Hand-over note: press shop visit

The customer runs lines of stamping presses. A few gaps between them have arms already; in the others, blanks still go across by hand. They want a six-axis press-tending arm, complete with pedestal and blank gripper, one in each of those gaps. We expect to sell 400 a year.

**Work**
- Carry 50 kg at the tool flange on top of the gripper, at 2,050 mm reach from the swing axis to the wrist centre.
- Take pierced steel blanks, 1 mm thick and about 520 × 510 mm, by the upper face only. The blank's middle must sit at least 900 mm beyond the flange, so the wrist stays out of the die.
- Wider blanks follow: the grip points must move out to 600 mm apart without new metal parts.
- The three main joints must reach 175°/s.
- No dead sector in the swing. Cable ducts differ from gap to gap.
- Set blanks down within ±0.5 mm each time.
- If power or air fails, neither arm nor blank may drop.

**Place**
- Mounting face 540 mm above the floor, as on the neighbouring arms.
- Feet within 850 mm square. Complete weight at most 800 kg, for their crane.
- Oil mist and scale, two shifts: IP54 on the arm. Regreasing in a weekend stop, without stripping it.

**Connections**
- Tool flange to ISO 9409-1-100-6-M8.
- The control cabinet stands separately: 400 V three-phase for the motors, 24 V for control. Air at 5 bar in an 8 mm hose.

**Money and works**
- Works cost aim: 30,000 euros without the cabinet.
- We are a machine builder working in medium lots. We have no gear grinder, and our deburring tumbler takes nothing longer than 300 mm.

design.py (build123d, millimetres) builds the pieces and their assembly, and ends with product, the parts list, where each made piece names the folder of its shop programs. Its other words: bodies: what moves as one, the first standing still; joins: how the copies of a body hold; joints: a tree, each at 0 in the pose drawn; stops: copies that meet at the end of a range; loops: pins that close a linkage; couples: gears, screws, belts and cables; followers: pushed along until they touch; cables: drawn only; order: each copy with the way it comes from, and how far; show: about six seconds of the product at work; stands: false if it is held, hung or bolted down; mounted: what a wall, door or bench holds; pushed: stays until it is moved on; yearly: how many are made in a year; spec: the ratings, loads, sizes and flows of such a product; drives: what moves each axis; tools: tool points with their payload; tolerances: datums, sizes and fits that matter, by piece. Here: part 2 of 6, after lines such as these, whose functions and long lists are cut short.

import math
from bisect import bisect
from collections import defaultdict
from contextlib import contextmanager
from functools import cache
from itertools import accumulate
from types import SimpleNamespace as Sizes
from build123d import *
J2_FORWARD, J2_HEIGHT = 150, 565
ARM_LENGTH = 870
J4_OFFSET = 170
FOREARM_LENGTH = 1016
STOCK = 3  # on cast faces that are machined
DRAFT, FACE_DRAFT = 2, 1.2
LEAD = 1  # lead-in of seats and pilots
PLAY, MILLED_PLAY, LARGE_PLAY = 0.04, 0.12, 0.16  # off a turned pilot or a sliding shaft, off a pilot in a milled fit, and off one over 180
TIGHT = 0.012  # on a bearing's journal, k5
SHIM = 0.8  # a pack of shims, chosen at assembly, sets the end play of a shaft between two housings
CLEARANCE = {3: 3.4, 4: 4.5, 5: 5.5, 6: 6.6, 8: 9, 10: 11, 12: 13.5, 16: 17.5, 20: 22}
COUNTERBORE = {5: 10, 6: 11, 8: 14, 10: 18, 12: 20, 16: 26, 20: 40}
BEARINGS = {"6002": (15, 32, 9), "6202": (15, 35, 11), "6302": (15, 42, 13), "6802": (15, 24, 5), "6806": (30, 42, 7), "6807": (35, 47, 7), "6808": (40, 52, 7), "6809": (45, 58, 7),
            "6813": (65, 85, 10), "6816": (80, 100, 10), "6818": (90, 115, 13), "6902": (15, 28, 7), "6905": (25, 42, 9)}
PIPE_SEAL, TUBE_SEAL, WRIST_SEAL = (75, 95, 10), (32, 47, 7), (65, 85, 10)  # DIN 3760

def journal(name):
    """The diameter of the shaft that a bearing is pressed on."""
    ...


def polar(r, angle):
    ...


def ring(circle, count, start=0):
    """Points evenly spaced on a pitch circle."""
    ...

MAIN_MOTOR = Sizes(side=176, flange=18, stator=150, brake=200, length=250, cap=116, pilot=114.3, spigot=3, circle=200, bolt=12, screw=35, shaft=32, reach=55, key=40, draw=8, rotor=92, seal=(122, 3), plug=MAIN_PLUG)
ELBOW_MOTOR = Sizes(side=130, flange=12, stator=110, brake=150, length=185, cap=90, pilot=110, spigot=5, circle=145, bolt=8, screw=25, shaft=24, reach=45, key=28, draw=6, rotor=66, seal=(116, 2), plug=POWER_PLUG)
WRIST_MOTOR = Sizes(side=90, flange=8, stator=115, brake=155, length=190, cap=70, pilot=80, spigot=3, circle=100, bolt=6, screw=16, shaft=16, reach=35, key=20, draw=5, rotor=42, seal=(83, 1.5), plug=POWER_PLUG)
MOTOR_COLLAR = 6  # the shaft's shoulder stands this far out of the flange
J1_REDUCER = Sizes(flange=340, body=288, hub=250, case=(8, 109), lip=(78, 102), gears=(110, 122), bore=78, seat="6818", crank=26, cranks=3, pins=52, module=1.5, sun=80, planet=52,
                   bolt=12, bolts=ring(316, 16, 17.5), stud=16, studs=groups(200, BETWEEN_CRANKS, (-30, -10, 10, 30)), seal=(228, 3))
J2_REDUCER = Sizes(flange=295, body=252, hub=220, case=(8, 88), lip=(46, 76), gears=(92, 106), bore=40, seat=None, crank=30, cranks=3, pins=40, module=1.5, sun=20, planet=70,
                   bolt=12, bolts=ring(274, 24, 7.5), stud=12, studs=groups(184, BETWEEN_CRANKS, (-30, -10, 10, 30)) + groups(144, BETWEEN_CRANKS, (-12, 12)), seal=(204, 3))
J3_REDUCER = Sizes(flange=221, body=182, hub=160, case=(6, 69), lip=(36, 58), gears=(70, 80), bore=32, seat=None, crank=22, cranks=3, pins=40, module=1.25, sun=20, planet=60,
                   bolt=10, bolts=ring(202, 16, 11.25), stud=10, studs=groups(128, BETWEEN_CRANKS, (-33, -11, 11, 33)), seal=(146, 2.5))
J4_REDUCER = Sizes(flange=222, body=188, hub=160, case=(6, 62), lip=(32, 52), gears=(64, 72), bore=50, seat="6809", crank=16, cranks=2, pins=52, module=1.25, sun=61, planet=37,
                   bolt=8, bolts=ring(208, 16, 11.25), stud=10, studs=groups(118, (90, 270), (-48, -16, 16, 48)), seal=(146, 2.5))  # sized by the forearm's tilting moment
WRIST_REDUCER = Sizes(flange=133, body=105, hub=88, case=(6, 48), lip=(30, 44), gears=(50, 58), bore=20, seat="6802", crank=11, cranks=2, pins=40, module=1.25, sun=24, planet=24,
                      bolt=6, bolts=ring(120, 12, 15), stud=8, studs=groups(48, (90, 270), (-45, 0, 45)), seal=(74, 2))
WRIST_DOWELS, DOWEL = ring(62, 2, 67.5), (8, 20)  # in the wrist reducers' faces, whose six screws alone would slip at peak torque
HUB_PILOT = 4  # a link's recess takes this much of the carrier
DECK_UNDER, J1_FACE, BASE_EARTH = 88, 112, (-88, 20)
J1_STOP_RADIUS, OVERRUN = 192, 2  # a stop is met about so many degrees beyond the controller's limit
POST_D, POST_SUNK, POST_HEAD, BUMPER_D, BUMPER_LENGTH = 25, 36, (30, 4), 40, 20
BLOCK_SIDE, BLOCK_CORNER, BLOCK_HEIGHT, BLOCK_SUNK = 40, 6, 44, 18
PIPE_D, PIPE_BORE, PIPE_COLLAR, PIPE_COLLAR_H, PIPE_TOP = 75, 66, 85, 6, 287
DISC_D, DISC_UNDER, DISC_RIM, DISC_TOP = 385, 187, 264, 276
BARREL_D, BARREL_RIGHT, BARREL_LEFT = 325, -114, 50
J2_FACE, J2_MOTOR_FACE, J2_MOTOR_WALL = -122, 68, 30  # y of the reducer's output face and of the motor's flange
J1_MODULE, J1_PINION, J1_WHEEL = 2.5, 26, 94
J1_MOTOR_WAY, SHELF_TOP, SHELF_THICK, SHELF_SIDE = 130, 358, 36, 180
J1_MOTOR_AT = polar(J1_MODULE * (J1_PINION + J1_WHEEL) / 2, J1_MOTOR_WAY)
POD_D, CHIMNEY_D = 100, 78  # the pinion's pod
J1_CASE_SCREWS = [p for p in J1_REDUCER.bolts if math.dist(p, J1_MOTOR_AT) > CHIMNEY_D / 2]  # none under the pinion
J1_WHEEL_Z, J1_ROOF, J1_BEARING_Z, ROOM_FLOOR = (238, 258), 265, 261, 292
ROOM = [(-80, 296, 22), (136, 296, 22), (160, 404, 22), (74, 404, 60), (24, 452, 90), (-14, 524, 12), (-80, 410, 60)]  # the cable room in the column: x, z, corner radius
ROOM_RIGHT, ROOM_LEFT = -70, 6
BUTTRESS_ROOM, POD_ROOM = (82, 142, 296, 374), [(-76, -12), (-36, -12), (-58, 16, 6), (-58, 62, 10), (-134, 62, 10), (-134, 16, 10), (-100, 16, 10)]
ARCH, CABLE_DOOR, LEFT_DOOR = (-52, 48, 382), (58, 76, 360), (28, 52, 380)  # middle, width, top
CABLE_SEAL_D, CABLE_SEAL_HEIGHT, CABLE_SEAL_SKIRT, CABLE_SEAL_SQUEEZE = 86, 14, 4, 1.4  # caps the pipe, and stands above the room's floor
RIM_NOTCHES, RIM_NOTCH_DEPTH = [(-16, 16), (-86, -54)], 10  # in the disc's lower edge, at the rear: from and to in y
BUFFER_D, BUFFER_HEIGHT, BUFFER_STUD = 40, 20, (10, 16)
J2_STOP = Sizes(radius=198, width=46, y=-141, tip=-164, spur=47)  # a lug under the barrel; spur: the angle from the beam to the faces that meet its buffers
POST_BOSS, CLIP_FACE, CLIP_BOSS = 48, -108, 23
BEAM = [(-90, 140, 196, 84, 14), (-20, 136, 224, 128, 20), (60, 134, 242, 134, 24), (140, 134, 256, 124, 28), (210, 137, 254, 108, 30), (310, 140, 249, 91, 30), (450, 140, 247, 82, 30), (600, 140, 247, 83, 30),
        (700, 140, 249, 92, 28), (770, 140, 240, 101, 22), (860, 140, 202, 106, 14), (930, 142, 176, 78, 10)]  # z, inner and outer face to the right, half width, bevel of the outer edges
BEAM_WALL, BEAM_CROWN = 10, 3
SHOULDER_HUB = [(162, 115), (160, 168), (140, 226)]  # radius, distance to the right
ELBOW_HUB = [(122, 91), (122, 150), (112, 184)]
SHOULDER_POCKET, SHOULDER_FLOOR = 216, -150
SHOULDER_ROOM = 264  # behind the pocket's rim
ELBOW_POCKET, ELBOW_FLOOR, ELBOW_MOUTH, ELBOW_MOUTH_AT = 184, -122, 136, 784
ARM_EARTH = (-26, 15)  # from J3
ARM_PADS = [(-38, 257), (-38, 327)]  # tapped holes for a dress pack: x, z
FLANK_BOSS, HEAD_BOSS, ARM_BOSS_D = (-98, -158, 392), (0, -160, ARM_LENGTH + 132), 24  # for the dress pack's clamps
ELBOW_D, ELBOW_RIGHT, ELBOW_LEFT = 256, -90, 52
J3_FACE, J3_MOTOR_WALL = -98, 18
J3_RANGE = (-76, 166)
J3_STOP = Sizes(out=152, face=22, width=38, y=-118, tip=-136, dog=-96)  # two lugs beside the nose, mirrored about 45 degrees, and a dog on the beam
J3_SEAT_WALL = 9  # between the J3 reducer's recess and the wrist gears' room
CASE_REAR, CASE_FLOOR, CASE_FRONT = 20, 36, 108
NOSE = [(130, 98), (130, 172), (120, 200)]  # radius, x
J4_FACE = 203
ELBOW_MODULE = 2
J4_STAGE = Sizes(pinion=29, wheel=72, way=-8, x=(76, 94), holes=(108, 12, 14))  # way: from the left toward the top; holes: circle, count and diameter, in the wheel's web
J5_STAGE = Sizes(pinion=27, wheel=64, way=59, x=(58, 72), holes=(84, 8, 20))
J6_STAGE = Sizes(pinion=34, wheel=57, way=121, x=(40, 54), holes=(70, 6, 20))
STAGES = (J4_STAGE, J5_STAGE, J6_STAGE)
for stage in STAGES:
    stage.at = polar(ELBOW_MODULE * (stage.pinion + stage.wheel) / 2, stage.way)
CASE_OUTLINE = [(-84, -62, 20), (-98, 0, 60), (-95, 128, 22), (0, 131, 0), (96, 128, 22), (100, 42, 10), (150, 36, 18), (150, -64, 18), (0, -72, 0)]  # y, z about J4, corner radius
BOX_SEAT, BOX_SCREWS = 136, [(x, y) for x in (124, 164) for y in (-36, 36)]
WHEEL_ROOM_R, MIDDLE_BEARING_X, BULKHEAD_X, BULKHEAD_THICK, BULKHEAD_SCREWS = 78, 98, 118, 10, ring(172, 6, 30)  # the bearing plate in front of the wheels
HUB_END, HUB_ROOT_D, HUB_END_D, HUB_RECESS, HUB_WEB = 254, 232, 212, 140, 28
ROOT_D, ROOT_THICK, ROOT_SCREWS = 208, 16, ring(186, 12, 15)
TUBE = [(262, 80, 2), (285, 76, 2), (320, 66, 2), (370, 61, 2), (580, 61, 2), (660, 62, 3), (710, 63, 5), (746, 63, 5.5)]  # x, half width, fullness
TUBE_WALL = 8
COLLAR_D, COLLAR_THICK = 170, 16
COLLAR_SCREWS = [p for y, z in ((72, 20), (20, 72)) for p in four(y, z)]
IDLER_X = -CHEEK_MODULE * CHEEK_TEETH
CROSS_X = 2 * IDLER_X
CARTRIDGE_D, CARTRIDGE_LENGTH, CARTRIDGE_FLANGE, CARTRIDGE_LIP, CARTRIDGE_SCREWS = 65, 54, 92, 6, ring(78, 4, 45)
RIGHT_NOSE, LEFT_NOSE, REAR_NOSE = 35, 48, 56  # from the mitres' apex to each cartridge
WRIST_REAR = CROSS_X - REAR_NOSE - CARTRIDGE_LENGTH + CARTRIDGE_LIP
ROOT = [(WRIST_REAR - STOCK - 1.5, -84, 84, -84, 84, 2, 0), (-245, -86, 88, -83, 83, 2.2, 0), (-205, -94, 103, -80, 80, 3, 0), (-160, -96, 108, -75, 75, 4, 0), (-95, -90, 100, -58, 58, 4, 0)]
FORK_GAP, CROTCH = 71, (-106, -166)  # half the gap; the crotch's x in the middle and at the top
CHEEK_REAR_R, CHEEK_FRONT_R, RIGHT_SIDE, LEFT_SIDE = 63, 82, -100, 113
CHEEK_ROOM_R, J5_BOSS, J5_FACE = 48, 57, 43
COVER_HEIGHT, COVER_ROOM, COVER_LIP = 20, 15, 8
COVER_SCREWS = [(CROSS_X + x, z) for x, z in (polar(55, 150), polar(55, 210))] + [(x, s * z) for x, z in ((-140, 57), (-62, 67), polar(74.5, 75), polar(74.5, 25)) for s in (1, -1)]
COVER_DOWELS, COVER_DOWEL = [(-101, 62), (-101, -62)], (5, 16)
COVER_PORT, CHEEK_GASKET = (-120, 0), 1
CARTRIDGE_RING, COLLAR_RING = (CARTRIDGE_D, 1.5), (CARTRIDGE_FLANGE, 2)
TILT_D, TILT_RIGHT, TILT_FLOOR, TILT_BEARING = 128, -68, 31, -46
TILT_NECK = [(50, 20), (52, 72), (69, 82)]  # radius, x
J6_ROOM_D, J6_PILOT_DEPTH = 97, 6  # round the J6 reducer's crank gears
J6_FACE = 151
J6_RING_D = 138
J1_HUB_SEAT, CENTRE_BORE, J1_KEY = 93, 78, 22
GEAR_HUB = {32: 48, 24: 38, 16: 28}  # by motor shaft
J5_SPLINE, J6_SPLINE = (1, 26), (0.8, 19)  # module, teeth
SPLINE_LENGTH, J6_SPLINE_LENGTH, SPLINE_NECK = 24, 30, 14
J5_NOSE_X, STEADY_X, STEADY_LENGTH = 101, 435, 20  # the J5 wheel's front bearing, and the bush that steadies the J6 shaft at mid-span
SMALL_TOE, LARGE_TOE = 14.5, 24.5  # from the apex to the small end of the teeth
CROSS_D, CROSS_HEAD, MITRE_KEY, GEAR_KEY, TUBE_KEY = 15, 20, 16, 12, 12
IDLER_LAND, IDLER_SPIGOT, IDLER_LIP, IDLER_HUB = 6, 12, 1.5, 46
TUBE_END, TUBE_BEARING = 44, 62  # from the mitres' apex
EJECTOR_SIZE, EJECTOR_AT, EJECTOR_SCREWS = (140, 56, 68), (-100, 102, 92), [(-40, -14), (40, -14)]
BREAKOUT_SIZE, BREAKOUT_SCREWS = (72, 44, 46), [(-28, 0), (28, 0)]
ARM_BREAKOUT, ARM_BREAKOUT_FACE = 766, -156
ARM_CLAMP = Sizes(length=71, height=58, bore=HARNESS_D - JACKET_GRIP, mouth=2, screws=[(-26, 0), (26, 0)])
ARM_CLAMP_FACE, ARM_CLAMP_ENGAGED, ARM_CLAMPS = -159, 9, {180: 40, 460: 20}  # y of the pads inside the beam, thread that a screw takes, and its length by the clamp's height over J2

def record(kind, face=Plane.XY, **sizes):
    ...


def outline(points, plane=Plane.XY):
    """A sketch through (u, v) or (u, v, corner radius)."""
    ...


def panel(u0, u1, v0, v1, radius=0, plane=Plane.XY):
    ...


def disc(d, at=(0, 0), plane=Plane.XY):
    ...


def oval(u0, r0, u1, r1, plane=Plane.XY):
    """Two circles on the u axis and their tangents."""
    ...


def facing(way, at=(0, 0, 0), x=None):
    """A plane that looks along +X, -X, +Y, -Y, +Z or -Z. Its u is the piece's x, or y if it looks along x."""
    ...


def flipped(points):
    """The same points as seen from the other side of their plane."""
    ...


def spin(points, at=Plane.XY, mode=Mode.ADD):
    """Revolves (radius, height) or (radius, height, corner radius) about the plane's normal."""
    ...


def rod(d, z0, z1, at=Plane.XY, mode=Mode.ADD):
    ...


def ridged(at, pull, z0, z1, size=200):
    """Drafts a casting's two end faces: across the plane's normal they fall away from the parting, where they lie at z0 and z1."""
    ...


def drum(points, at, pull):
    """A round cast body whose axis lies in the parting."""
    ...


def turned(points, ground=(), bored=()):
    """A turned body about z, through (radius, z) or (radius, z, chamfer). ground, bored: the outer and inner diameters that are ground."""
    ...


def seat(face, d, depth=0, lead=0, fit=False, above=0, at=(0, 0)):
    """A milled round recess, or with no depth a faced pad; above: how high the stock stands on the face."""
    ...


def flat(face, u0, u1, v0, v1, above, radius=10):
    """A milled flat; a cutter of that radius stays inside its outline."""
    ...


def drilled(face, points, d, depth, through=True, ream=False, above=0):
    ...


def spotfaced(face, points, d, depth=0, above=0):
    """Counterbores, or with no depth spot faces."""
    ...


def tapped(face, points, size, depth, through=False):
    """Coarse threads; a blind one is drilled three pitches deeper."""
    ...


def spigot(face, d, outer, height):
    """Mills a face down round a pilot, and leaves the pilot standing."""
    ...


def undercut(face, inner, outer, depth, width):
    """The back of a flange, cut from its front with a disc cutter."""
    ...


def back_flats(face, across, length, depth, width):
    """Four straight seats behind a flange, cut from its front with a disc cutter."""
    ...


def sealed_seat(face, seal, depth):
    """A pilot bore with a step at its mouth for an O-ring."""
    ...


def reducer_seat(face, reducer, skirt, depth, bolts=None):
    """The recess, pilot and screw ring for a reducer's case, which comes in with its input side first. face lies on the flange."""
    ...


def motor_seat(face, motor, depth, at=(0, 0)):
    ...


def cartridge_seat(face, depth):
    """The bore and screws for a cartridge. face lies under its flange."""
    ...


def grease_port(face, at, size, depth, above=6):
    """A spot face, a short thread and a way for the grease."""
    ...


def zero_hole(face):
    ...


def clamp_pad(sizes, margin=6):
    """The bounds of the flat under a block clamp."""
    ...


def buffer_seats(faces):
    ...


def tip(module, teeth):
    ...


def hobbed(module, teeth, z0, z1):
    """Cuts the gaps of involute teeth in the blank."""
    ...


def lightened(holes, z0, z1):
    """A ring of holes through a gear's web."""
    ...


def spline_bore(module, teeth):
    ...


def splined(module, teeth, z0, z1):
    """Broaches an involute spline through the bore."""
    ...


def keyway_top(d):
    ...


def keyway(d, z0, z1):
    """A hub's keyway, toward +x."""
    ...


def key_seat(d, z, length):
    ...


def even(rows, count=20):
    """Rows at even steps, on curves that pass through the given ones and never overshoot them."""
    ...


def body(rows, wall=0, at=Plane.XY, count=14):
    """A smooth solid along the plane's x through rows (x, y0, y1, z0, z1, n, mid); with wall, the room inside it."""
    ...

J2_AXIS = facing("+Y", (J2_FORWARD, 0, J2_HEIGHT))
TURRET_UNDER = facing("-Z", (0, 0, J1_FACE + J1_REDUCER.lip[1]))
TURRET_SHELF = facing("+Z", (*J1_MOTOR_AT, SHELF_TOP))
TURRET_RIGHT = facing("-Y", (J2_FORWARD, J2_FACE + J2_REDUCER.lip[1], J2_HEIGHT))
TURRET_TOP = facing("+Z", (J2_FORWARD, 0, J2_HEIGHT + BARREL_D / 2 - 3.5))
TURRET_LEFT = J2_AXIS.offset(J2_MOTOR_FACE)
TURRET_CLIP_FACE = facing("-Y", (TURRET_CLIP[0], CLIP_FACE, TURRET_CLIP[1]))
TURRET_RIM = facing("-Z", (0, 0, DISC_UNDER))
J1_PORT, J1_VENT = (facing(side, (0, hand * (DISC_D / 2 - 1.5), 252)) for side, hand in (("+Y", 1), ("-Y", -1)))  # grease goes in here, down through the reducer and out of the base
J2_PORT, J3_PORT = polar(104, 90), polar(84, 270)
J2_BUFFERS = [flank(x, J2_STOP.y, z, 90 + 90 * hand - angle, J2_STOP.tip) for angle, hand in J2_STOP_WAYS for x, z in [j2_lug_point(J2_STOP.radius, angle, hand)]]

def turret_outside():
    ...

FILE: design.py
def door(middle, width, top, v0, v1):
    """An arched opening through a wall of the column; its sill is level with the room's floor, which drains over it."""
    extrude(outline([(middle - width / 2, ROOM[0][1], 8), (middle + width / 2, ROOM[0][1], 8), (middle + width / 2, top, width / 2 - 1), (middle - width / 2, top, width / 2 - 1)],
                    Plane.XZ.offset(-v1)), v1 - v0)


@cache
def turret_cores():
    j1, j2 = J1_REDUCER, J2_REDUCER
    flange = TURRET_UNDER.origin.Z - STOCK
    with BuildPart() as gears:
        spin([(0, DISC_UNDER - 14), (j1.flange / 2 - 2, DISC_UNDER - 14), (j1.flange / 2 - 2, flange, 3), (j1.body / 2 - STOCK, flange), (j1.body / 2 - STOCK, J1_WHEEL_Z[0], 4), (128, J1_WHEEL_Z[0] + 2),
              (126, J1_ROOF, 5), (70, J1_ROOF), (66, J1_BEARING_Z - 1), (PIPE_SEAL[1] / 2 - 10, J1_BEARING_Z - 1), (PIPE_SEAL[1] / 2 - 10, ROOM_FLOOR + 10), (0, ROOM_FLOOR + 10)])
        spin([(0, J1_WHEEL_Z[0] - 4), (CHIMNEY_D / 2, J1_WHEEL_Z[0] - 4, 3), (CHIMNEY_D / 2, SHELF_TOP + 8), (0, SHELF_TOP + 8)], Plane((*J1_MOTOR_AT, 0)))
        extrude(outline(ROOM, Plane.XZ.offset(-ROOM_LEFT)), ROOM_LEFT - ROOM_RIGHT)
        extrude(panel(*BUTTRESS_ROOM, 16, Plane.XZ), -46)
        extrude(outline(POD_ROOM, Plane.XY.offset(ROOM_FLOOR + 6)), 38)
        door(*ARCH, -104, ROOM_RIGHT + 5)
        door(*CABLE_DOOR, -104, ROOM_RIGHT + 5)
        door(*LEFT_DOOR, ROOM_LEFT - 5, 74)
    flange = TURRET_RIGHT.origin.Y - STOCK
    wall = J2_MOTOR_FACE - J2_MOTOR_WALL
    with BuildPart() as barrel:
        spin([(0, BARREL_RIGHT - 4), (j2.flange / 2 - 2, BARREL_RIGHT - 4), (j2.flange / 2 - 2, flange, 3), (j2.body / 2 - STOCK, flange), (j2.body / 2 - STOCK, -8), (136, 0, 6), (136, wall - 8, 14),
              (MAIN_MOTOR.pilot / 2 + 14, wall), (MAIN_MOTOR.pilot / 2 - STOCK, wall), (MAIN_MOTOR.pilot / 2 - STOCK, J2_MOTOR_FACE + 4), (0, J2_MOTOR_FACE + 4)], J2_AXIS)
    return [gears.part, barrel.part]


def make_turret():
    j1, j2 = J1_REDUCER, J2_REDUCER
    with BuildPart() as turret:
        add(turret_outside())
        add(turret_cores(), mode=Mode.SUBTRACT)
        half = SHELF_SIDE / 2
        flat(TURRET_SHELF, -half - 32, half + 1, -half + 1, half + 20, 7, 25)
        motor_seat(TURRET_SHELF, MAIN_MOTOR, MAIN_MOTOR.spigot + 2)
        flat(TURRET_TOP, -75, 75, BARREL_RIGHT - 25, BARREL_LEFT + 25, 5, 25)  # it stands on this while its underside is cut
        tapped(TURRET_TOP, [(0, -22)], 12, 18)  # for an eyebolt
        seat(TURRET_RIM, DISC_D + 6, above=7)
        flat(TURRET_RIM, J1_STOP_RADIUS - 14, J1_STOP_RADIUS + POST_BOSS / 2 + 6, -POST_BOSS, POST_BOSS, 7)
        seat(TURRET_RIM, POST_D, POST_SUNK, LEAD / 2, fit=True, at=(J1_STOP_RADIUS, 0))
        for y0, y1 in RIM_NOTCHES:
            flat(TURRET_RIM.offset(-RIM_NOTCH_DEPTH), -DISC_D / 2 - 12, -J1_REDUCER.body / 2 + 6, -y1, -y0, RIM_NOTCH_DEPTH)
        reducer_seat(TURRET_UNDER, j1, TURRET_UNDER.origin.Z - DISC_UNDER + 1, J1_WHEEL_Z[0] - TURRET_UNDER.origin.Z - 2, J1_CASE_SCREWS)
        bearing = facing("-Z", (0, 0, J1_BEARING_Z))
        _, outer, width = BEARINGS["6818"]
        seat(bearing, outer + 14, above=2)
        deep = width + SHIM
        seat(bearing, outer, deep, LEAD, fit=True)
        seat(bearing.offset(-deep), outer - 8, 1)
        seat(bearing.offset(-deep - 1), PIPE_SEAL[1], PIPE_SEAL[2], LEAD, fit=True)
        seat(bearing.offset(-deep - 1 - PIPE_SEAL[2]), CABLE_SEAL_D, CABLE_SEAL_HEIGHT)
        seat(facing("-Y", (J2_FORWARD, BARREL_RIGHT, J2_HEIGHT)), BARREL_D + 2, above=STOCK + 1)
        reducer_seat(TURRET_RIGHT, j2, TURRET_RIGHT.origin.Y - BARREL_RIGHT + 1, 40)
        buffer_seats(J2_BUFFERS)
        spotfaced(TURRET_CLIP_FACE, [(0, 0)], 26, above=STOCK + 1)
        tapped(TURRET_CLIP_FACE, [(0, 0)], 6, 14)
        zero_hole(facing("+Y", (0, DISC_D / 2, DISC_UNDER + 12)))
        zero_hole(facing("+X", (J2_FORWARD + BARREL_D / 2 - 2.5, BARREL_RIGHT + 12, J2_HEIGHT)))
        seat(TURRET_LEFT, 268, above=STOCK + 1)
        motor_seat(TURRET_LEFT, MAIN_MOTOR, J2_MOTOR_WALL + 1)
        grease_port(TURRET_LEFT, J2_PORT, 6, J2_MOTOR_WALL + 8, 1)
        for side in (J1_PORT, J1_VENT):
            grease_port(side, (0, 0), 6, 66, 2)
    return turret.part


# ================================================================ lower arm
SHOULDER_AXIS, ELBOW_AXIS = facing("-Y"), facing("-Y", (0, 0, ARM_LENGTH))
ARM_SHELF = facing("-Y", (0, ARM_BREAKOUT_FACE, ARM_BREAKOUT))
ARM_FLANK = facing("-Y", (0, -246, 0))
ARM_CLAMP_PADS = [facing("-Y", (0, ARM_CLAMP_FACE, z)) for z in ARM_CLAMPS]
ARM_CLAMP_SEATS = [facing("+Y", (0, ARM_CLAMP_FACE + length - ARM_CLAMP_ENGAGED, z)) for z, length in ARM_CLAMPS.items()]  # under the screws' heads, sunk in the beam's inner side


def dog_frame(hand):
    """At the foot of a J3 buffer, which lies square to the elbow's lug when it meets it."""
    turned_to = Pos(0, 0, ARM_LENGTH) * Rot(0, hand * (J3_RANGE[1] + OVERRUN), 0)
    return Plane(turned_to * facing("-X" if hand > 0 else "+X", (hand * (BUFFER_HEIGHT - J3_STOP.face), J3_STOP.y, J3_STOP.out), (0, 0, 1)).location)


J3_BUFFERS = [dog_frame(hand) for hand in (1, -1)]


def beam_section(z, inner, outer, half, bevel, wall=0):
    """A box section with bevelled outer edges; both sides are crowned, for draft."""
    inner, outer, half, bevel = inner + wall, outer - wall, half - wall, bevel - wall / 2
    side = [(half, -inner - BEAM_CROWN, 9), (half, bevel + BEAM_CROWN - outer, 8), (half - bevel, BEAM_CROWN - outer, 8)]
    return outline([(0, -inner), *side, (0, -outer), *[(-x, y, r) for x, y, r in side[::-1]]], Plane.XY.offset(z))


@cache
def lower_arm_outside():
    with BuildPart() as arm:
        loft([beam_section(*row) for row in even(BEAM, 18)])
        for axis, ((r0, v0), (r1, v1), (r2, v2)) in ((SHOULDER_AXIS, SHOULDER_HUB), (ELBOW_AXIS, ELBOW_HUB)):
            add(drum([(0, v0 - 3), (r0, v0 - 3), (r1, v1, 30), (r2, v2 + 1, 10), (0, v2 + 1)], axis, Axis.X))
        spur = [(0, 60), polar(150, 90 - J2_STOP.spur), (*polar(J2_STOP.radius + 26, 90 - J2_STOP.spur), 5), (104, 196, 20), (0, 200)]
        near, far = (J3_BUFFERS[0].from_local_coords((u, 0)) for u in (-BUFFER_D, BUFFER_D / 2 + 3))
        dog = [(0, near.Z), (near.X, near.Z), (far.X, far.Z, 3), (0, far.Z - 1)]
        for half, inner, outer in ((spur, J2_FACE + HUB_PILOT - 1, J2_STOP.tip - 2), (dog, J3_STOP.dog, J3_STOP.tip - 12)):
            with BuildPart():
                extrude(outline(half + [(-x, *rest) for x, *rest in half[-2:0:-1]], SHOULDER_AXIS.offset(-inner)), inner - outer)
                ridged(facing("-Y", (0, 0, half[0][1])), Axis.X, -inner, -outer)
        extrude(disc(ARM_BOSS_D, plane=facing("-X", FLANK_BOSS)), -20, taper=-3 * DRAFT)
        add(drum([(0, -24), (ARM_BOSS_D / 2 + 2, -24), (ARM_BOSS_D / 2, 0, 3), (0, 0)], facing("+Z", HEAD_BOSS), Axis.X))
    return arm.part


@cache
def lower_arm_cores():
    with BuildPart() as core:
        loft([beam_section(z, max(inner, 146), *rest, BEAM_WALL) for z, inner, *rest in even(BEAM[2:10], 12)])
        spin([(0, STOCK - SHOULDER_FLOOR), (SHOULDER_ROOM / 2, STOCK - SHOULDER_FLOOR, 8), (SHOULDER_ROOM / 2 - 6, 196, 12), (SHOULDER_POCKET / 2, 210, 6), (SHOULDER_POCKET / 2, 290), (0, 290)], SHOULDER_AXIS)
        spin([(0, STOCK - ELBOW_FLOOR), (ELBOW_POCKET / 2 - 4, STOCK - ELBOW_FLOOR, 4), (ELBOW_POCKET / 2 - 2, 170), (0, 170)], ELBOW_AXIS)
        mouth = Plane((0, ARM_BREAKOUT_FACE - 2, 0), (0, 0, 1), (0, -1, 0))
        extrude(oval(ELBOW_MOUTH_AT, ELBOW_MOUTH / 2, ARM_LENGTH, ELBOW_POCKET / 2, mouth), 132)
        extrude(panel(-44, 44, -26, 8, 6, ARM_SHELF.offset(2)), -12, mode=Mode.SUBTRACT)
        for pad in ARM_CLAMP_PADS:
            extrude(panel(*clamp_pad(ARM_CLAMP), 6, pad), -BEAM_WALL, mode=Mode.SUBTRACT)
    return core.part


def make_lower_arm():
    with BuildPart() as arm:
        add(lower_arm_outside())
        add(lower_arm_cores(), mode=Mode.SUBTRACT)
        for z, reducer, y, floor, hub, flat_d in ((0, J2_REDUCER, J2_FACE, SHOULDER_FLOOR, SHOULDER_HUB, SHOULDER_POCKET - 6), (ARM_LENGTH, J3_REDUCER, J3_FACE, ELBOW_FLOOR, ELBOW_HUB, ELBOW_POCKET - 14)):
            inside, outside = facing("+Y", (0, y + HUB_PILOT, z)), facing("-Y", (0, floor, z))
            seat(inside, 2 * hub[0][0] + 4, above=7)
            seat(inside, reducer.hub, HUB_PILOT, LEAD, fit=True)
            drilled(inside.offset(-HUB_PILOT), reducer.studs, CLEARANCE[reducer.stud], y - floor)
            seat(outside, flat_d, above=STOCK + 1)
            tapped(outside, [(0, 0)], 10, y - floor, through=True)
        tapped(ELBOW_AXIS.offset(-ELBOW_FLOOR), [ARM_EARTH], 6, 11)
        flat(ARM_SHELF, -42, 42, -26, 26, STOCK)
        tapped(ARM_SHELF, BREAKOUT_SCREWS, 5, 8)
        for head_seat in ARM_CLAMP_SEATS:
            spotfaced(head_seat, ARM_CLAMP.screws, COUNTERBORE[6], above=12)
            drilled(head_seat, ARM_CLAMP.screws, CLEARANCE[6], head_seat.origin.Y - ARM_CLAMP_FACE)
        spotfaced(ARM_FLANK, ARM_PADS, 14, above=10)
        tapped(ARM_FLANK, ARM_PADS, 6, 14, through=True)
        for boss in (facing("-X", FLANK_BOSS), facing("+Z", HEAD_BOSS)):
            tapped(boss, [(0, 0)], 6, 11)
        buffer_seats(J3_BUFFERS)
        zero_hole(facing("+X", (SHOULDER_HUB[0][0] - 0.5, J2_FACE - 8, 0)))
        zero_hole(facing("-X", (-ELBOW_HUB[0][0], J3_FACE - 8, ARM_LENGTH)))
    return arm.part


# ================================================================ elbow casing
J3_AXIS, J4_AXIS = facing("+Y"), facing("+X", (0, 0, J4_OFFSET))
ELBOW_SEAT = facing("-Y", (0, J3_FACE + J3_REDUCER.lip[1], 0))
ELBOW_MOTOR_SEAT = J3_AXIS.offset(ELBOW_LEFT)
ELBOW_FRONT = J4_AXIS.offset(J4_FACE - J4_REDUCER.lip[1])
ELBOW_REAR = facing("-X", (CASE_REAR, 0, J4_OFFSET))
ELBOW_TOP = Plane.XY.offset(J4_OFFSET + BOX_SEAT)
J6_HUB_X = J6_STAGE.x[0] - 2 - BEARINGS["6905"][2]
CASE_PORT, CASE_OUTLET = (-56, -14), facing("-Y", (134, 1.5 - NOSE[0][0], J4_OFFSET))  # for grease; a second outlet, in the forearm's hub, draws it through the reducer


@cache
def elbow_outside():
    r = ELBOW_D / 2
    (r0, x0), (r1, x1), (r2, x2) = NOSE
    with BuildPart() as case:
        extrude(outline(CASE_OUTLINE, J4_AXIS.offset(CASE_REAR - STOCK - 2)), CASE_FRONT + 10 - CASE_REAR + STOCK)
        fillet(case.edges().group_by(Axis.X)[-1], 8)
        ridged(J4_AXIS, Axis.Y, CASE_REAR - STOCK - 2, CASE_FRONT + 8)
    with BuildPart() as elbow:
        spin([(0, ELBOW_RIGHT - STOCK), (r - 3, ELBOW_RIGHT - STOCK), (r, 0), (r - 2, ELBOW_LEFT - 2, 12), (99, ELBOW_LEFT - 1), (97, ELBOW_LEFT + STOCK), (0, ELBOW_LEFT + STOCK)], J3_AXIS)
        add(drum([(0, x0 - 2), (r0, x0 - 2, 6), (r1, x1, 40), (r2 - 1, x2 + 5), (0, x2 + 5)], J4_AXIS, Axis.Y))
        add([case.part, drum([(0, 60), (88, 60), (88, x0 + 4), (0, x0 + 4)], J4_AXIS, Axis.Y)])
        for x in sorted({x for x, _ in BOX_SCREWS}):
            with BuildPart():
                extrude(outline([(-54, 100), (54, 100), (50, BOX_SEAT + 2, 4), (0, BOX_SEAT + 4), (-50, BOX_SEAT + 2, 4)], J4_AXIS.offset(x - 12)), 24)
                ridged(J4_AXIS, Axis.Y, x - 12, x + 12)
        along, across, tips = (J3_STOP.face, x0 + 10), (J3_STOP.out - J3_STOP.width / 2, J3_STOP.out + J3_STOP.width / 2), facing("-Y", (0, J3_STOP.tip, 0))
        extrude(panel(*along, *across, 5, tips), J3_STOP.tip + WHEEL_ROOM_R, taper=-FACE_DRAFT)
        extrude(panel(*across, *along, 5, tips), J3_STOP.tip, taper=-FACE_DRAFT)
        for y in (ELBOW_RIGHT + 10, ELBOW_LEFT - 14):  # a web fills the gap between barrel, nose and lug
            extrude(panel(60, J3_STOP.out - 4, J3_STOP.face + 4, 120, 8, facing("-Y", (0, y, 0))), y, taper=-DRAFT)
        grow = -J3_STOP.tip * math.tan(math.radians(FACE_DRAFT))
        loft([panel(across[0] - more, across[1] + more, low, along[1] + more, 5 + more, facing("-Y", (0, y, 0))) for y, low, more in ((0, along[0] - grow, grow), (60, 64, 0))])
    return elbow.part

@cache
def elbow_cores():
    j3, j4 = J3_REDUCER, J4_REDUCER
    flange, wall = ELBOW_SEAT.origin.Y - STOCK, ELBOW_LEFT - J3_MOTOR_WALL - 8
    with BuildPart() as barrel:
        spin([(0, ELBOW_RIGHT - 4), (j3.flange / 2 - 2, ELBOW_RIGHT - 4), (j3.flange / 2 - 2, flange, 3), (j3.body / 2 - STOCK, flange), (j3.body / 2 - STOCK, -8), (94, -2, 3), (94, wall, 12),
              (ELBOW_MOTOR.pilot / 2 - STOCK, wall), (ELBOW_MOTOR.pilot / 2 - STOCK, ELBOW_LEFT + 4), (0, ELBOW_LEFT + 4)], J3_AXIS)
    flange = ELBOW_FRONT.origin.X + STOCK
    with BuildPart() as gears:
        spin([(0, CASE_FLOOR), (WHEEL_ROOM_R, CASE_FLOOR, 8), (WHEEL_ROOM_R, BULKHEAD_X + STOCK), (j4.body / 2 - STOCK, BULKHEAD_X + STOCK), (j4.body / 2 - STOCK, flange), (j4.flange / 2 - 2, flange, 3),
              (j4.flange / 2 - 2, NOSE[2][1] + 8), (0, NOSE[2][1] + 8)], J4_AXIS)
        for stage in STAGES:
            spin([(0, CASE_FLOOR - 1), (41, CASE_FLOOR - 1, 2), (41, CASE_FRONT - 8, 6), (0, CASE_FRONT - 8)], J4_AXIS.shift_origin(J4_AXIS.from_local_coords(stage.at)))
        r, y = j3.flange / 2 + 1.5 + J3_SEAT_WALL, ELBOW_SEAT.origin.Y + J3_SEAT_WALL
        spin([(0, ELBOW_RIGHT), (r, ELBOW_RIGHT), (r, y), (r - J3_SEAT_WALL, y + J3_SEAT_WALL), (r - J3_SEAT_WALL, ELBOW_LEFT), (0, ELBOW_LEFT)], J3_AXIS, Mode.SUBTRACT)
    return [barrel.part, gears.part]


def make_elbow_casing():
    j3, j4 = J3_REDUCER, J4_REDUCER
    with BuildPart() as elbow:
        add(elbow_outside())
        add(elbow_cores(), mode=Mode.SUBTRACT)
        seat(facing("-Y", (0, ELBOW_RIGHT, 0)), ELBOW_D - 2, above=STOCK + 1)
        reducer_seat(ELBOW_SEAT, j3, ELBOW_SEAT.origin.Y - ELBOW_RIGHT + 1, 34)
        seat(ELBOW_MOTOR_SEAT, 200, above=STOCK + 1)
        motor_seat(ELBOW_MOTOR_SEAT, ELBOW_MOTOR, J3_MOTOR_WALL + 9)
        grease_port(ELBOW_MOTOR_SEAT, flipped([J3_PORT])[0], 6, J3_MOTOR_WALL + 12, 1)
        seat(J4_AXIS.offset(NOSE[2][1]), 2 * NOSE[1][0], above=8)
        reducer_seat(ELBOW_FRONT, j4, NOSE[2][1] - ELBOW_FRONT.origin.X + 1, ELBOW_FRONT.origin.X - BULKHEAD_X)
        tapped(J4_AXIS.offset(BULKHEAD_X), BULKHEAD_SCREWS, 5, 10)
        _, outer, width = BEARINGS["6905"]
        seat(J4_AXIS.offset(CASE_FLOOR), outer, CASE_FLOOR - J6_HUB_X + SHIM, LEAD / 2, fit=True)
        seat(J4_AXIS.offset(J6_HUB_X - SHIM), outer - 6, 1)
        for at in flipped(stage.at for stage in STAGES):
            half = WRIST_MOTOR.side / 2 + 3.5
            flat(ELBOW_REAR, at[0] - half, at[0] + half, at[1] - half, at[1] + half, STOCK + 3, 8)
        for at in flipped(stage.at for stage in STAGES):
            motor_seat(ELBOW_REAR, WRIST_MOTOR, CASE_FLOOR - CASE_REAR + 1, at)
        flat(ELBOW_TOP, 100, 188, -62, 62, 8)
        tapped(ELBOW_TOP, BOX_SCREWS, 6, 14)
        flat(ELBOW_REAR, -38, 38, -26, 26, STOCK + 3, 8)
        tapped(ELBOW_REAR, BREAKOUT_SCREWS, 5, 8)
        grease_port(ELBOW_REAR, CASE_PORT, 6, CASE_FLOOR - CASE_REAR + 4, STOCK + 3)
        grease_port(CASE_OUTLET, (0, 0), 6, 38, 2)
        zero_hole(facing("-X", (2.5 - ELBOW_D / 2, ELBOW_RIGHT + 12, 0)))
        zero_hole(facing("+Y", (NOSE[1][1] - 12, NOSE[1][0], J4_OFFSET)))
    return elbow.part


# ================================================================ forearm
ALONG_X = facing("+X")
FOREARM_END = FOREARM_LENGTH + WRIST_REAR
FOREARM_ROOT, FOREARM_FRONT = facing("-X", (HUB_END, 0, 0)), ALONG_X.offset(FOREARM_END)
TUBE_ROWS = [(x, -half, half, -half, half, n, 0) for x, half, n in TUBE]
ROOT_SPIGOT = 5


@cache
def forearm_outside():
    with BuildPart() as forearm:
        add(body(TUBE_ROWS, count=22))
        root = HUB_END + ROOT_THICK + 2
        rear, collar = HUB_END - ROOT_SPIGOT - 4, FOREARM_END - COLLAR_THICK - 4
        add(drum([(0, rear), (ROOT_D / 2, rear), (ROOT_D / 2, root + 2, 3), (0, root + 2)], ALONG_X, Axis.Z))
        add(drum([(0, collar), (COLLAR_D / 2, collar, 3), (COLLAR_D / 2, FOREARM_END + 4), (0, FOREARM_END + 4)], ALONG_X, Axis.Z))
    return forearm.part


@cache
def forearm_cores():
    bore = TUBE[3][1] - TUBE_WALL
    with BuildPart() as core:
        spin([(0, HUB_END - 60), (HUB_RECESS / 2 - 8, HUB_END - 60), (HUB_RECESS / 2 - 8, TUBE[1][0] + 10, 60), (bore, TUBE[3][0] - 20, 200), (bore, FOREARM_END - 20, 12), (TUBE_SEAL[1] / 2 - 4, FOREARM_END - 20),
              (TUBE_SEAL[1] / 2 - 4, FOREARM_END + 50), (0, FOREARM_END + 50)], ALONG_X)
    return core.part


def make_forearm():
    with BuildPart() as forearm:
        add(forearm_outside())
        add(forearm_cores(), mode=Mode.SUBTRACT)
        seat(FOREARM_ROOT.offset(ROOT_SPIGOT), ROOT_D + 4, above=5)
        spigot(FOREARM_ROOT, HUB_RECESS - MILLED_PLAY, ROOT_D + 6, ROOT_SPIGOT)
        undercut(FOREARM_ROOT, 2 * TUBE[0][1] + 4, ROOT_D + 4, ROOT_THICK, 6)
        drilled(FOREARM_ROOT, ROOT_SCREWS, CLEARANCE[8], ROOT_THICK)
        seat(FOREARM_FRONT, COLLAR_D + 4, above=6)
        sealed_seat(FOREARM_FRONT, COLLAR_RING, CARTRIDGE_LIP + 1)
        seat(FOREARM_FRONT.offset(-CARTRIDGE_LIP - 1), TUBE_SEAL[1], TUBE_SEAL[2] + 1, LEAD / 2, fit=True)
        back_flats(FOREARM_FRONT, 2 * TUBE[-1][1] + 3, COLLAR_D + 4, COLLAR_THICK, 6)
        drilled(FOREARM_FRONT, COLLAR_SCREWS, CLEARANCE[8], COLLAR_THICK)
    return forearm.part


# ================================================================ wrist housing, its covers and the tilting body
WRIST_LEFT, WRIST_RIGHT = facing("+Y", (0, LEFT_SIDE, 0)), facing("-Y", (0, RIGHT_SIDE, 0))
WRIST_TOP = Plane(EJECTOR_AT)
WRIST_BACK = facing("-X", (WRIST_REAR, 0, 0))
CARTRIDGE_DEPTH = CARTRIDGE_LENGTH - CARTRIDGE_LIP
LEFT_LAND, RIGHT_LAND = LEFT_NOSE + CARTRIDGE_DEPTH, RIGHT_NOSE + CARTRIDGE_DEPTH  # under the cartridges' flanges
J5_LAND = J5_FACE + WRIST_REDUCER.lip[0]


def cheek(plane, shrink=0):
    return oval(CROSS_X, CHEEK_REAR_R - shrink, 0, CHEEK_FRONT_R - shrink, plane)


@cache
def wrist_outside():
    with BuildPart() as cheeks:
        extrude(cheek(facing("+Y", (0, RIGHT_SIDE - STOCK - 1, 0))), LEFT_SIDE - RIGHT_SIDE + 2 * STOCK + 2)
        ridged(facing("+Y"), Axis.Z, RIGHT_SIDE - STOCK - 1, LEFT_SIDE + STOCK + 1)
    with BuildPart() as housing:
        add([cheeks.part, body(ROOT, count=10)])
        ridged(ALONG_X, Axis.Z, ROOT[0][0] + 0.5, 2 * CHEEK_FRONT_R)
        lean = 90 * math.tan(math.radians(DRAFT))
        loft([panel(x, 100, -FORK_GAP - grow, FORK_GAP + grow, 8, Plane.XY.offset(z)) for z, x, grow in ((-90, CROTCH[1], lean), (0, CROTCH[0], 0), (90, CROTCH[1], lean))], ruled=True, mode=Mode.SUBTRACT)
        add(drum([(0, J5_BOSS - 1.5), (CHEEK_FRONT_R - 12, J5_BOSS - 1.5, 4), (CHEEK_FRONT_R - 2, FORK_GAP + 6), (CHEEK_FRONT_R - 2, FORK_GAP + 10), (0, FORK_GAP + 10)], facing("+Y"), Axis.Z))
        add(drum([(0, FORK_GAP - 6), (9, FORK_GAP - 6, 2), (11, FORK_GAP + 4), (0, FORK_GAP + 4)], facing("-Y", (IDLER_X, 0, 0)), Axis.Z))  # keeps the idler's screw hole blind
        for at in EJECTOR_SCREWS:
            extrude(disc(20, at, WRIST_TOP.offset(2)), -32, taper=-3 * DRAFT)
    return housing.part


@cache
def wrist_cores():
    side, bore = facing("+Y"), CARTRIDGE_D / 2 - STOCK
    cross = side.shift_origin((CROSS_X, 0, 0))
    with BuildPart() as core:
        extrude(oval(CROSS_X, CHEEK_ROOM_R, 0, CHEEK_ROOM_R + 1, facing("-Y", (0, -RIGHT_LAND - 2, 0))), 50)
        extrude(oval(CROSS_X, CHEEK_ROOM_R, 0, WRIST_REDUCER.flange / 2 - 3, side.offset(LEFT_LAND + 2)), 50)
        rod(WRIST_REDUCER.flange - 6.5, J5_LAND + STOCK, LEFT_SIDE, side)
        spin([(0, -RIGHT_LAND - 4), (bore, -RIGHT_LAND - 4), (bore, -56), (40, -48, 4), (40, 62, 4), (bore, 70), (bore, LEFT_LAND + 4), (0, LEFT_LAND + 4)], cross)
        rod(2 * bore - 2, WRIST_REAR - 40, CROSS_X, ALONG_X)
        for way, y in (("+Y", LEFT_LAND), ("-Y", -RIGHT_LAND)):
            rod(22, 1, IDLER_LAND + 2, facing(way, (IDLER_X, y, 0)), Mode.SUBTRACT)
    return core.part


def make_wrist_housing():
    with BuildPart() as housing:
        add(wrist_outside())
        add(wrist_cores(), mode=Mode.SUBTRACT)
        for side, land in ((WRIST_LEFT, LEFT_LAND), (WRIST_RIGHT, RIGHT_LAND)):
            depth = abs(side.origin.Y) - land
            flat(side, CROSS_X - CHEEK_REAR_R - 25, CHEEK_FRONT_R + 25, -CHEEK_FRONT_R - 25, CHEEK_FRONT_R + 25, STOCK + 2, 25)
            tapped(side, COVER_SCREWS, 5, 11)
            drilled(side, COVER_DOWELS, COVER_DOWEL[0], COVER_DOWEL[1] / 2 + 1, through=False, ream=True)
            cross = side.offset(-depth).shift_origin((CROSS_X, math.copysign(land, side.origin.Y), 0))
            seat(cross, CARTRIDGE_FLANGE + 2, above=STOCK)
            cartridge_seat(cross, 42)
            idler = side.offset(IDLER_LAND - depth)
            spotfaced(idler, [(IDLER_X, 0)], 26, above=STOCK)
            seat(idler, IDLER_SPIGOT, 3, fit=True, at=(IDLER_X, 0))
            tapped(idler.offset(-3), [(IDLER_X, 0)], 6, 12)
        land = facing("+Y", (0, J5_LAND, 0))
        seat(land, WRIST_REDUCER.flange + 2, above=LEFT_SIDE - J5_LAND + 1)
        seat(land, WRIST_REDUCER.body, J5_LAND - J5_BOSS + 4, LEAD, fit=True)
        tapped(land, WRIST_REDUCER.bolts, 6, 9.5)
        land = facing("-Y", (0, -RIGHT_LAND, 0))
        seat(land, CARTRIDGE_FLANGE + 2, above=STOCK)
        sealed_seat(land, CARTRIDGE_RING, RIGHT_LAND - FORK_GAP + 1)
        tapped(land, CARTRIDGE_SCREWS, 5, RIGHT_LAND - FORK_GAP, through=True)
        seat(WRIST_BACK, COLLAR_D + 6, above=STOCK + 2)
        cartridge_seat(WRIST_BACK, CROSS_X - WRIST_REAR - 20)
        tapped(WRIST_BACK, COLLAR_SCREWS, 8, 18)
        spotfaced(WRIST_TOP, EJECTOR_SCREWS, 26, above=STOCK + 1)
        tapped(WRIST_TOP, EJECTOR_SCREWS, 5, 12)
        zero_hole(facing("+Z", (0, -FORK_GAP - 12, CHEEK_FRONT_R)))
    return housing.part


COVER_FACE = facing("-Z")


@cache
def cover_outside():
    with BuildPart() as cover:
        extrude(cheek(Plane.XY.offset(-2)), COVER_LIP + 3, taper=DRAFT)
        fillet(cover.edges().group_by(Axis.Z)[-1], 2)
        with BuildPart(mode=Mode.PRIVATE) as crown:
            extrude(oval(CROSS_X, CHEEK_ROOM_R + 2, 0, CHEEK_FRONT_R - 13, Plane.XY.offset(COVER_LIP - 2)), COVER_HEIGHT - COVER_LIP + 2, taper=10)
            fillet(crown.edges().group_by(Axis.Z)[-1], 5)
        add(crown.part)
    return cover.part


def cover_room():
    return oval(CROSS_X, CHEEK_ROOM_R - 2, 0, CHEEK_FRONT_R - 20, Plane.XY.offset(-2))


@cache
def cover_cores():
    with BuildPart() as core:
        extrude(cover_room(), COVER_ROOM + 2, taper=10)
        fillet(core.edges().group_by(Axis.Z)[-1], 2)
        extrude(disc(BEARINGS["6002"][1] + 10, plane=Plane.XY.offset(4)), COVER_ROOM - 3, taper=-10, mode=Mode.SUBTRACT)
    return core.part


def make_cheek_gasket():
    opening = oval(CROSS_X, CHEEK_ROOM_R + 0.5, 0, WRIST_REDUCER.flange / 2 + 1.5)
    with BuildPart() as gasket:
        plate(pierced(cheek(Plane.XY), opening, *(disc(CLEARANCE[5], at) for at in COVER_SCREWS + COVER_DOWELS)), CHEEK_GASKET)
    return gasket.part


def make_cheek_cover():
    _, outer, width = BEARINGS["6002"]
    with BuildPart() as cover:
        add(cover_outside())
        add(cover_cores(), mode=Mode.SUBTRACT)
        flat(COVER_FACE, CROSS_X - CHEEK_REAR_R - 25, CHEEK_FRONT_R + 25, -CHEEK_FRONT_R - 25, CHEEK_FRONT_R + 25, STOCK, 25)
        seat(COVER_FACE.offset(-4), outer, width, LEAD / 2, fit=True)
        seat(COVER_FACE.offset(-4 - width), outer - 6, 0.5)
        drilled(COVER_FACE, COVER_SCREWS, CLEARANCE[5], COVER_LIP)
        drilled(COVER_FACE, COVER_DOWELS, COVER_DOWEL[0], COVER_LIP + 1, ream=True)
        spotfaced(Plane.XY.offset(COVER_LIP), COVER_SCREWS, COUNTERBORE[5], above=COVER_HEIGHT - COVER_LIP + 1)
        spotfaced(Plane.XY.offset(COVER_HEIGHT - 0.5), [COVER_PORT], 14, above=1)
        tapped(Plane.XY.offset(COVER_HEIGHT - 0.5), [COVER_PORT], 6, COVER_HEIGHT - COVER_ROOM, through=True)
    return cover.part


TILT_LEFT, TILT_SIDE = facing("+Y", (0, J5_FACE + HUB_PILOT, 0)), facing("-Y", (0, TILT_RIGHT, 0))
TILT_FRONT = ALONG_X.offset(J6_FACE - WRIST_REDUCER.lip[1])
J6_PORT = facing("+Z", (RIGHT_LAND + 12, 0, TILT_NECK[2][0] - 1.5))  # grease goes in here, through the reducer and out of the flange's rim


@cache
def tilt_outside():
    left, front = TILT_LEFT.origin.Y, TILT_FRONT.origin.X
    with BuildPart() as tilt:
        add(drum([(0, TILT_RIGHT - STOCK), (TILT_D / 2, TILT_RIGHT - STOCK, 10), (TILT_D / 2, left + STOCK, 10), (0, left + STOCK)], facing("+Y"), Axis.Z))
        (r0, x0), (r1, x1), (r2, x2) = TILT_NECK
        add(drum([(0, x0), (r0 - 6, x0), (r1, x1, 8), (r2, x2, 4), (r2, front + STOCK + 1), (0, front + STOCK + 1)], ALONG_X, Axis.Z))
    return tilt.part


@cache
def tilt_cores():
    with BuildPart() as core:
        spin([(0, TILT_RIGHT - 40), (37, TILT_RIGHT - 40), (37, TILT_FLOOR - 2, 3), (0, TILT_FLOOR - 2)], facing("+Y"))
        spin([(0, 0), (CARTRIDGE_D / 2 - 5, 0), (CARTRIDGE_D / 2 - 5, RIGHT_LAND + STOCK), (J6_ROOM_D / 2 - STOCK, RIGHT_LAND + STOCK, 3),
              (J6_ROOM_D / 2 - STOCK, TILT_FRONT.origin.X + 40), (0, TILT_FRONT.origin.X + 40)], ALONG_X)
    return core.part


def make_tilting_body():
    reducer = WRIST_REDUCER
    with BuildPart() as tilt:
        add(tilt_outside())
        add(tilt_cores(), mode=Mode.SUBTRACT)
        seat(TILT_LEFT, TILT_D - 4, above=6)
        seat(TILT_LEFT, reducer.hub, HUB_PILOT, LEAD, fit=True)
        drilled(TILT_LEFT.offset(-HUB_PILOT), reducer.studs, CLEARANCE[8], J5_FACE - TILT_FLOOR)
        drilled(TILT_LEFT.offset(-HUB_PILOT), [(0, 0)], 12, J5_FACE - TILT_FLOOR + 3)  # grease way
        drilled(TILT_LEFT.offset(-HUB_PILOT), WRIST_DOWELS, DOWEL[0], J5_FACE - TILT_FLOOR + 3, ream=True)
        seat(TILT_SIDE, TILT_D - 4, above=6)
        seat(TILT_SIDE, BEARINGS["6813"][1], TILT_BEARING - TILT_RIGHT, LEAD, fit=True)
        seat(TILT_SIDE.offset(TILT_RIGHT - TILT_BEARING), BEARINGS["6813"][1] - 6, 12)
        spotfaced(facing("-Y", (0, TILT_FLOOR, 0)), reducer.studs, COUNTERBORE[8] + 1, above=STOCK + 3)
        seat(TILT_FRONT, J6_RING_D + 4, above=6)
        seat(TILT_FRONT, reducer.body, J6_PILOT_DEPTH, LEAD, fit=True)
        seat(TILT_FRONT.offset(-J6_PILOT_DEPTH), J6_ROOM_D, TILT_FRONT.origin.X - J6_PILOT_DEPTH - RIGHT_LAND)
        tapped(TILT_FRONT, reducer.bolts, 6, 11)
        cartridge_seat(ALONG_X.offset(RIGHT_LAND), CARTRIDGE_DEPTH + 2)
        grease_port(J6_PORT, (0, 0), 6, 22, 3)
        zero_hole(facing("+Z", (0, TILT_RIGHT + 13, TILT_D / 2)))
    return tilt.part


# ================================================================ J1 centre: z = 0 under the base's foot
PIPE_FOOT, PIPE_RING = DECK_UNDER + 2, (70, 2.5)
PIPE_GROOVE = PIPE_FOOT + 8
CENTRE_FOOT = J1_FACE + J1_REDUCER.case[1] - BEARINGS["6818"][2]
J1_HUB_Z = J1_FACE + J1_REDUCER.gears[1] + 2
J1_KEY_Z = (J1_HUB_Z + J1_BEARING_Z) / 2


def make_cable_pipe():
    r, bore, collar, groove = (PIPE_D - PLAY) / 2, PIPE_BORE / 2, J1_FACE - PIPE_COLLAR_H, PIPE_D / 2 - 2
    with BuildPart() as pipe:
        turned([(bore, PIPE_FOOT, 1), (r, PIPE_FOOT, 1), (r, PIPE_GROOVE - 1.7), (groove, PIPE_GROOVE - 1.7), (groove, PIPE_GROOVE + 1.7), (r, PIPE_GROOVE + 1.7), (r, collar), (PIPE_COLLAR / 2, collar, 0.5),
                (PIPE_COLLAR / 2, J1_FACE - 0.2, 0.5), (r, J1_FACE - 0.2), (r, PIPE_TOP, 1.5), (bore, PIPE_TOP, 1.5)])
    return pipe.part


def make_centre_gear():
    j1, width = J1_REDUCER, BEARINGS["6818"][2]
    r, sun, seat_r, top = journal("6818") / 2, tip(j1.module, j1.sun), (J1_HUB_SEAT - PLAY / 2) / 2, J1_BEARING_Z + width
    teeth = J1_FACE + j1.gears[0] - 0.5
    with BuildPart() as gear:
        turned([(CENTRE_BORE / 2, CENTRE_FOOT, 1), (r, CENTRE_FOOT, 1), (r, CENTRE_FOOT + width), (r + 4, CENTRE_FOOT + width), (r + 4, teeth), (sun, teeth, 0.5), (sun, J1_HUB_Z, 0.5), (seat_r, J1_HUB_Z),
                (seat_r, J1_BEARING_Z - 0.5, 0.5), (r, J1_BEARING_Z - 0.5), (r, top, 1), (CENTRE_BORE / 2, top, 1)], ground=(2 * r, 2 * seat_r))
        hobbed(j1.module, j1.sun, teeth, J1_HUB_Z)
        key_seat(J1_HUB_SEAT, J1_KEY_Z, J1_KEY)
    return gear.part


def make_j1_wheel():
    r, (z0, z1), hub = tip(J1_MODULE, J1_WHEEL), J1_WHEEL_Z, J1_HUB_SEAT / 2 + 12
    with BuildPart() as wheel:
        turned([(J1_HUB_SEAT / 2, J1_HUB_Z, 0.8), (hub, J1_HUB_Z, 0.5), (hub, z0), (r, z0, 1), (r, z1, 1), (hub - 2, z1), (hub - 2, J1_BEARING_Z - 1.5), (J1_HUB_SEAT / 2 + 3, J1_BEARING_Z - 1.5),
                (J1_HUB_SEAT / 2 + 3, J1_BEARING_Z), (J1_HUB_SEAT / 2, J1_BEARING_Z, 0.5)], bored=(J1_HUB_SEAT,))
        hobbed(J1_MODULE, J1_WHEEL, z0, z1)
        keyway(J1_HUB_SEAT, J1_HUB_Z, J1_BEARING_Z)
        drilled(Plane.XY.offset(z1), ring(168, 6, 30), 25, z1 - z0)  # lightening, and a way for the grease
    return wheel.part


# ================================================================ gears on the motor shafts: z = 0 on the motor's flange
def motor_gear_sizes(motor, module, teeth, z, bolt):
    """bolt: the length of the draw bolt, which goes two diameters into the shaft."""
    return Sizes(motor=motor, module=module, teeth=teeth, z=z, bolt=bolt, head=motor.reach + bolt - 2 * motor.draw)


def input_span(distance, reducer):
    return (distance - reducer.gears[1] - 1, distance - reducer.gears[0] + 1)


J1_GEAR = motor_gear_sizes(MAIN_MOTOR, J1_MODULE, J1_PINION, (SHELF_TOP - J1_WHEEL_Z[1] - 2, SHELF_TOP - J1_WHEEL_Z[0] + 1), 70)
J2_GEAR = motor_gear_sizes(MAIN_MOTOR, J2_REDUCER.module, J2_REDUCER.sun, input_span(J2_MOTOR_FACE - J2_FACE, J2_REDUCER), 60)
J3_GEAR = motor_gear_sizes(ELBOW_MOTOR, J3_REDUCER.module, J3_REDUCER.sun, input_span(ELBOW_LEFT - J3_FACE, J3_REDUCER), 50)
J4_GEAR, J5_GEAR, J6_GEAR = (motor_gear_sizes(WRIST_MOTOR, ELBOW_MODULE, stage.pinion, (stage.x[0] - CASE_REAR - 1, stage.x[1] - CASE_REAR + 1), bolt) for stage, bolt in zip(STAGES, (40, 20, 16)))


def motor_gear(sizes):
    """A keyed hub with its teeth, pulled against the shaft's shoulder by a draw bolt."""
    motor, (z0, z1) = sizes.motor, sizes.z
    bore, hub, r = motor.shaft / 2, GEAR_HUB[motor.shaft] / 2, tip(sizes.module, sizes.teeth)
    floor, relief, hole, end = motor.reach + 1, MOTOR_COLLAR + motor.key + 3, CLEARANCE[motor.draw] / 2, max(z1, sizes.head)
    root = r - 2.25 * sizes.module
    neck = [(hub, floor + 5, 0.5), (math.floor(root - 0.3), floor + 5), (math.floor(root - 0.3), z0)] if root < hub else [(hub, z0)]
    nose = [(min(hub, math.floor(root - 1)), z1), (min(hub, math.floor(root - 1)), end)] if end > z1 else []
    head = [(COUNTERBORE[motor.draw] / 2, end), (COUNTERBORE[motor.draw] / 2, sizes.head), (hole, sizes.head)] if sizes.head < end else [(hole, end)]
    with BuildPart() as gear:
        turned([(bore, MOTOR_COLLAR, 0.5), (hub, MOTOR_COLLAR, 0.5), *neck, (r, z0, 0.5), (r, z1, 0.5), *nose, *head, (hole, floor), (bore, floor), (bore, relief + 2),
                (keyway_top(motor.shaft) + 0.7, relief + 2), (keyway_top(motor.shaft) + 0.7, relief - 1), (bore, relief - 1)], bored=(motor.shaft,))
        hobbed(sizes.module, sizes.teeth, z0, z1)
        keyway(motor.shaft, MOTOR_COLLAR, relief)
    return gear.part


def make_j1_pinion():
    return motor_gear(J1_GEAR)


def make_j2_input_gear():
    return motor_gear(J2_GEAR)


def make_j3_input_gear():
    return motor_gear(J3_GEAR)


def make_j4_pinion():
    return motor_gear(J4_GEAR)


def make_j5_pinion():
    return motor_gear(J5_GEAR)


def make_j6_pinion():
    return motor_gear(J6_GEAR)


# ================================================================ J1 stop
def make_stop_post():
    """Pressed into the turret's rim until it bottoms; its head keeps a urethane sleeve. z = 0 on the rim."""
    shank, head, end = (POST_D + 4 * TIGHT) / 2, POST_HEAD[0] / 2, BUMPER_LENGTH + POST_HEAD[1]
    with BuildPart() as post:
        turned([(0, -POST_SUNK), (shank, -POST_SUNK, LEAD), (shank, BUMPER_LENGTH), (head, BUMPER_LENGTH, 0.5), (head, end, 0.5), (0, end)])
    return post.part


def make_stop_block():
    record("sawn", section={"type": "rect", "w": BLOCK_SIDE, "h": BLOCK_SIDE, "r": BLOCK_CORNER}, z=(0, BLOCK_HEIGHT))
    with BuildPart() as block:
        with BuildSketch():
            RectangleRounded(BLOCK_SIDE, BLOCK_SIDE, BLOCK_CORNER)
        extrude(amount=BLOCK_HEIGHT)
    return block.part


# ================================================================ nested wheels and shafts of the wrist drive: z is the elbow's x
# The J4 tube runs in the bearing plate and in the reducer's carrier, the J5 wheel on two bearings in that tube, and the J6 wheel in the casing and in the J5 wheel.
APEX = FOREARM_LENGTH + CROSS_X
J5_HUB_X, J4_HUB_X = J5_STAGE.x[0], J4_STAGE.x[0]
DRIVE_JOURNAL = J4_FACE - J4_REDUCER.case[1]
TUBE_KEY_Z, SHAFT_KEY_Z = APEX - TUBE_END - 2 - TUBE_KEY / 2, APEX - SMALL_TOE - 2 - MITRE_KEY / 2
HUB_WEB_X = J4_FACE + HUB_WEB
J5_SPLINE_X = J5_NOSE_X + BEARINGS["6807"][2] - SPLINE_LENGTH
SEAL_LANDS = (HUB_WEB_X - TUBE_SEAL[2], FOREARM_END - CARTRIDGE_LIP - 2 - TUBE_SEAL[2])  # where the J5 tube's two seals begin


def hub_side(way, z):
    """A place on the cone of the forearm's hub."""
    nose = NOSE[2][1] + 2
    return facing(way, (0, 0, z)).offset((HUB_ROOT_D + (HUB_END_D - HUB_ROOT_D) * (z - nose) / (HUB_END - nose)) / 2)


J4_DRAIN = hub_side("-X", J4_FACE + 11)


def make_j6_wheel():
    width, (x0, x1), r = BEARINGS["6905"][2], J6_STAGE.x, tip(ELBOW_MODULE, J6_STAGE.wheel)
    bore, hub, end = spline_bore(*J6_SPLINE) / 2, journal("6905") / 2, J5_HUB_X + width
    with BuildPart() as wheel:
        turned([(bore, J6_HUB_X, 0.5), (hub, J6_HUB_X, 0.8), (hub, J6_HUB_X + width), (hub + 2.5, J6_HUB_X + width), (hub + 2.5, x0), (r, x0, 0.8), (r, x1, 0.8), (hub + 2.5, x1), (hub + 2.5, J5_HUB_X), (hub, J5_HUB_X),
                (hub, end, 0.8), (bore, end, 1.5)], ground=(2 * hub,))
        lightened(J6_STAGE.holes, x0, x1)
        hobbed(ELBOW_MODULE, J6_STAGE.wheel, x0, x1)
        splined(*J6_SPLINE, J6_HUB_X, end)
    return wheel.part

def make_j5_wheel():
    (_, seat_d, deep), width, (x0, x1), r = BEARINGS["6905"], BEARINGS["6808"][2], J5_STAGE.x, tip(ELBOW_MODULE, J5_STAGE.wheel)
    bore, hub, nose, end, relief = spline_bore(*J5_SPLINE) / 2, journal("6808") / 2, journal("6807") / 2, J5_SPLINE_X + SPLINE_LENGTH, tip(*J5_SPLINE) + 1
    with BuildPart() as wheel:
        turned([(seat_d / 2, x0, 0.8), (r, x0, 0.8), (r, x1, 0.8), (hub + 2, x1), (hub + 2, J4_HUB_X), (hub, J4_HUB_X), (hub, J4_HUB_X + width + 1, 0.8), (hub - 1, J4_HUB_X + width + 1), (hub - 1, J5_NOSE_X),
                (nose, J5_NOSE_X), (nose, end, 0.8), (bore, end, 1.5), (bore, J5_SPLINE_X), (relief, J5_SPLINE_X), (relief, x0 + deep + 1), (seat_d / 2 - 3, x0 + deep + 1), (seat_d / 2 - 3, x0 + deep),
                (seat_d / 2, x0 + deep)], ground=(2 * hub, 2 * nose), bored=(seat_d,))
        lightened(J5_STAGE.holes, x0, x1)
        hobbed(ELBOW_MODULE, J5_STAGE.wheel, x0, x1)
        splined(*J5_SPLINE, J5_SPLINE_X, end)
    return wheel.part
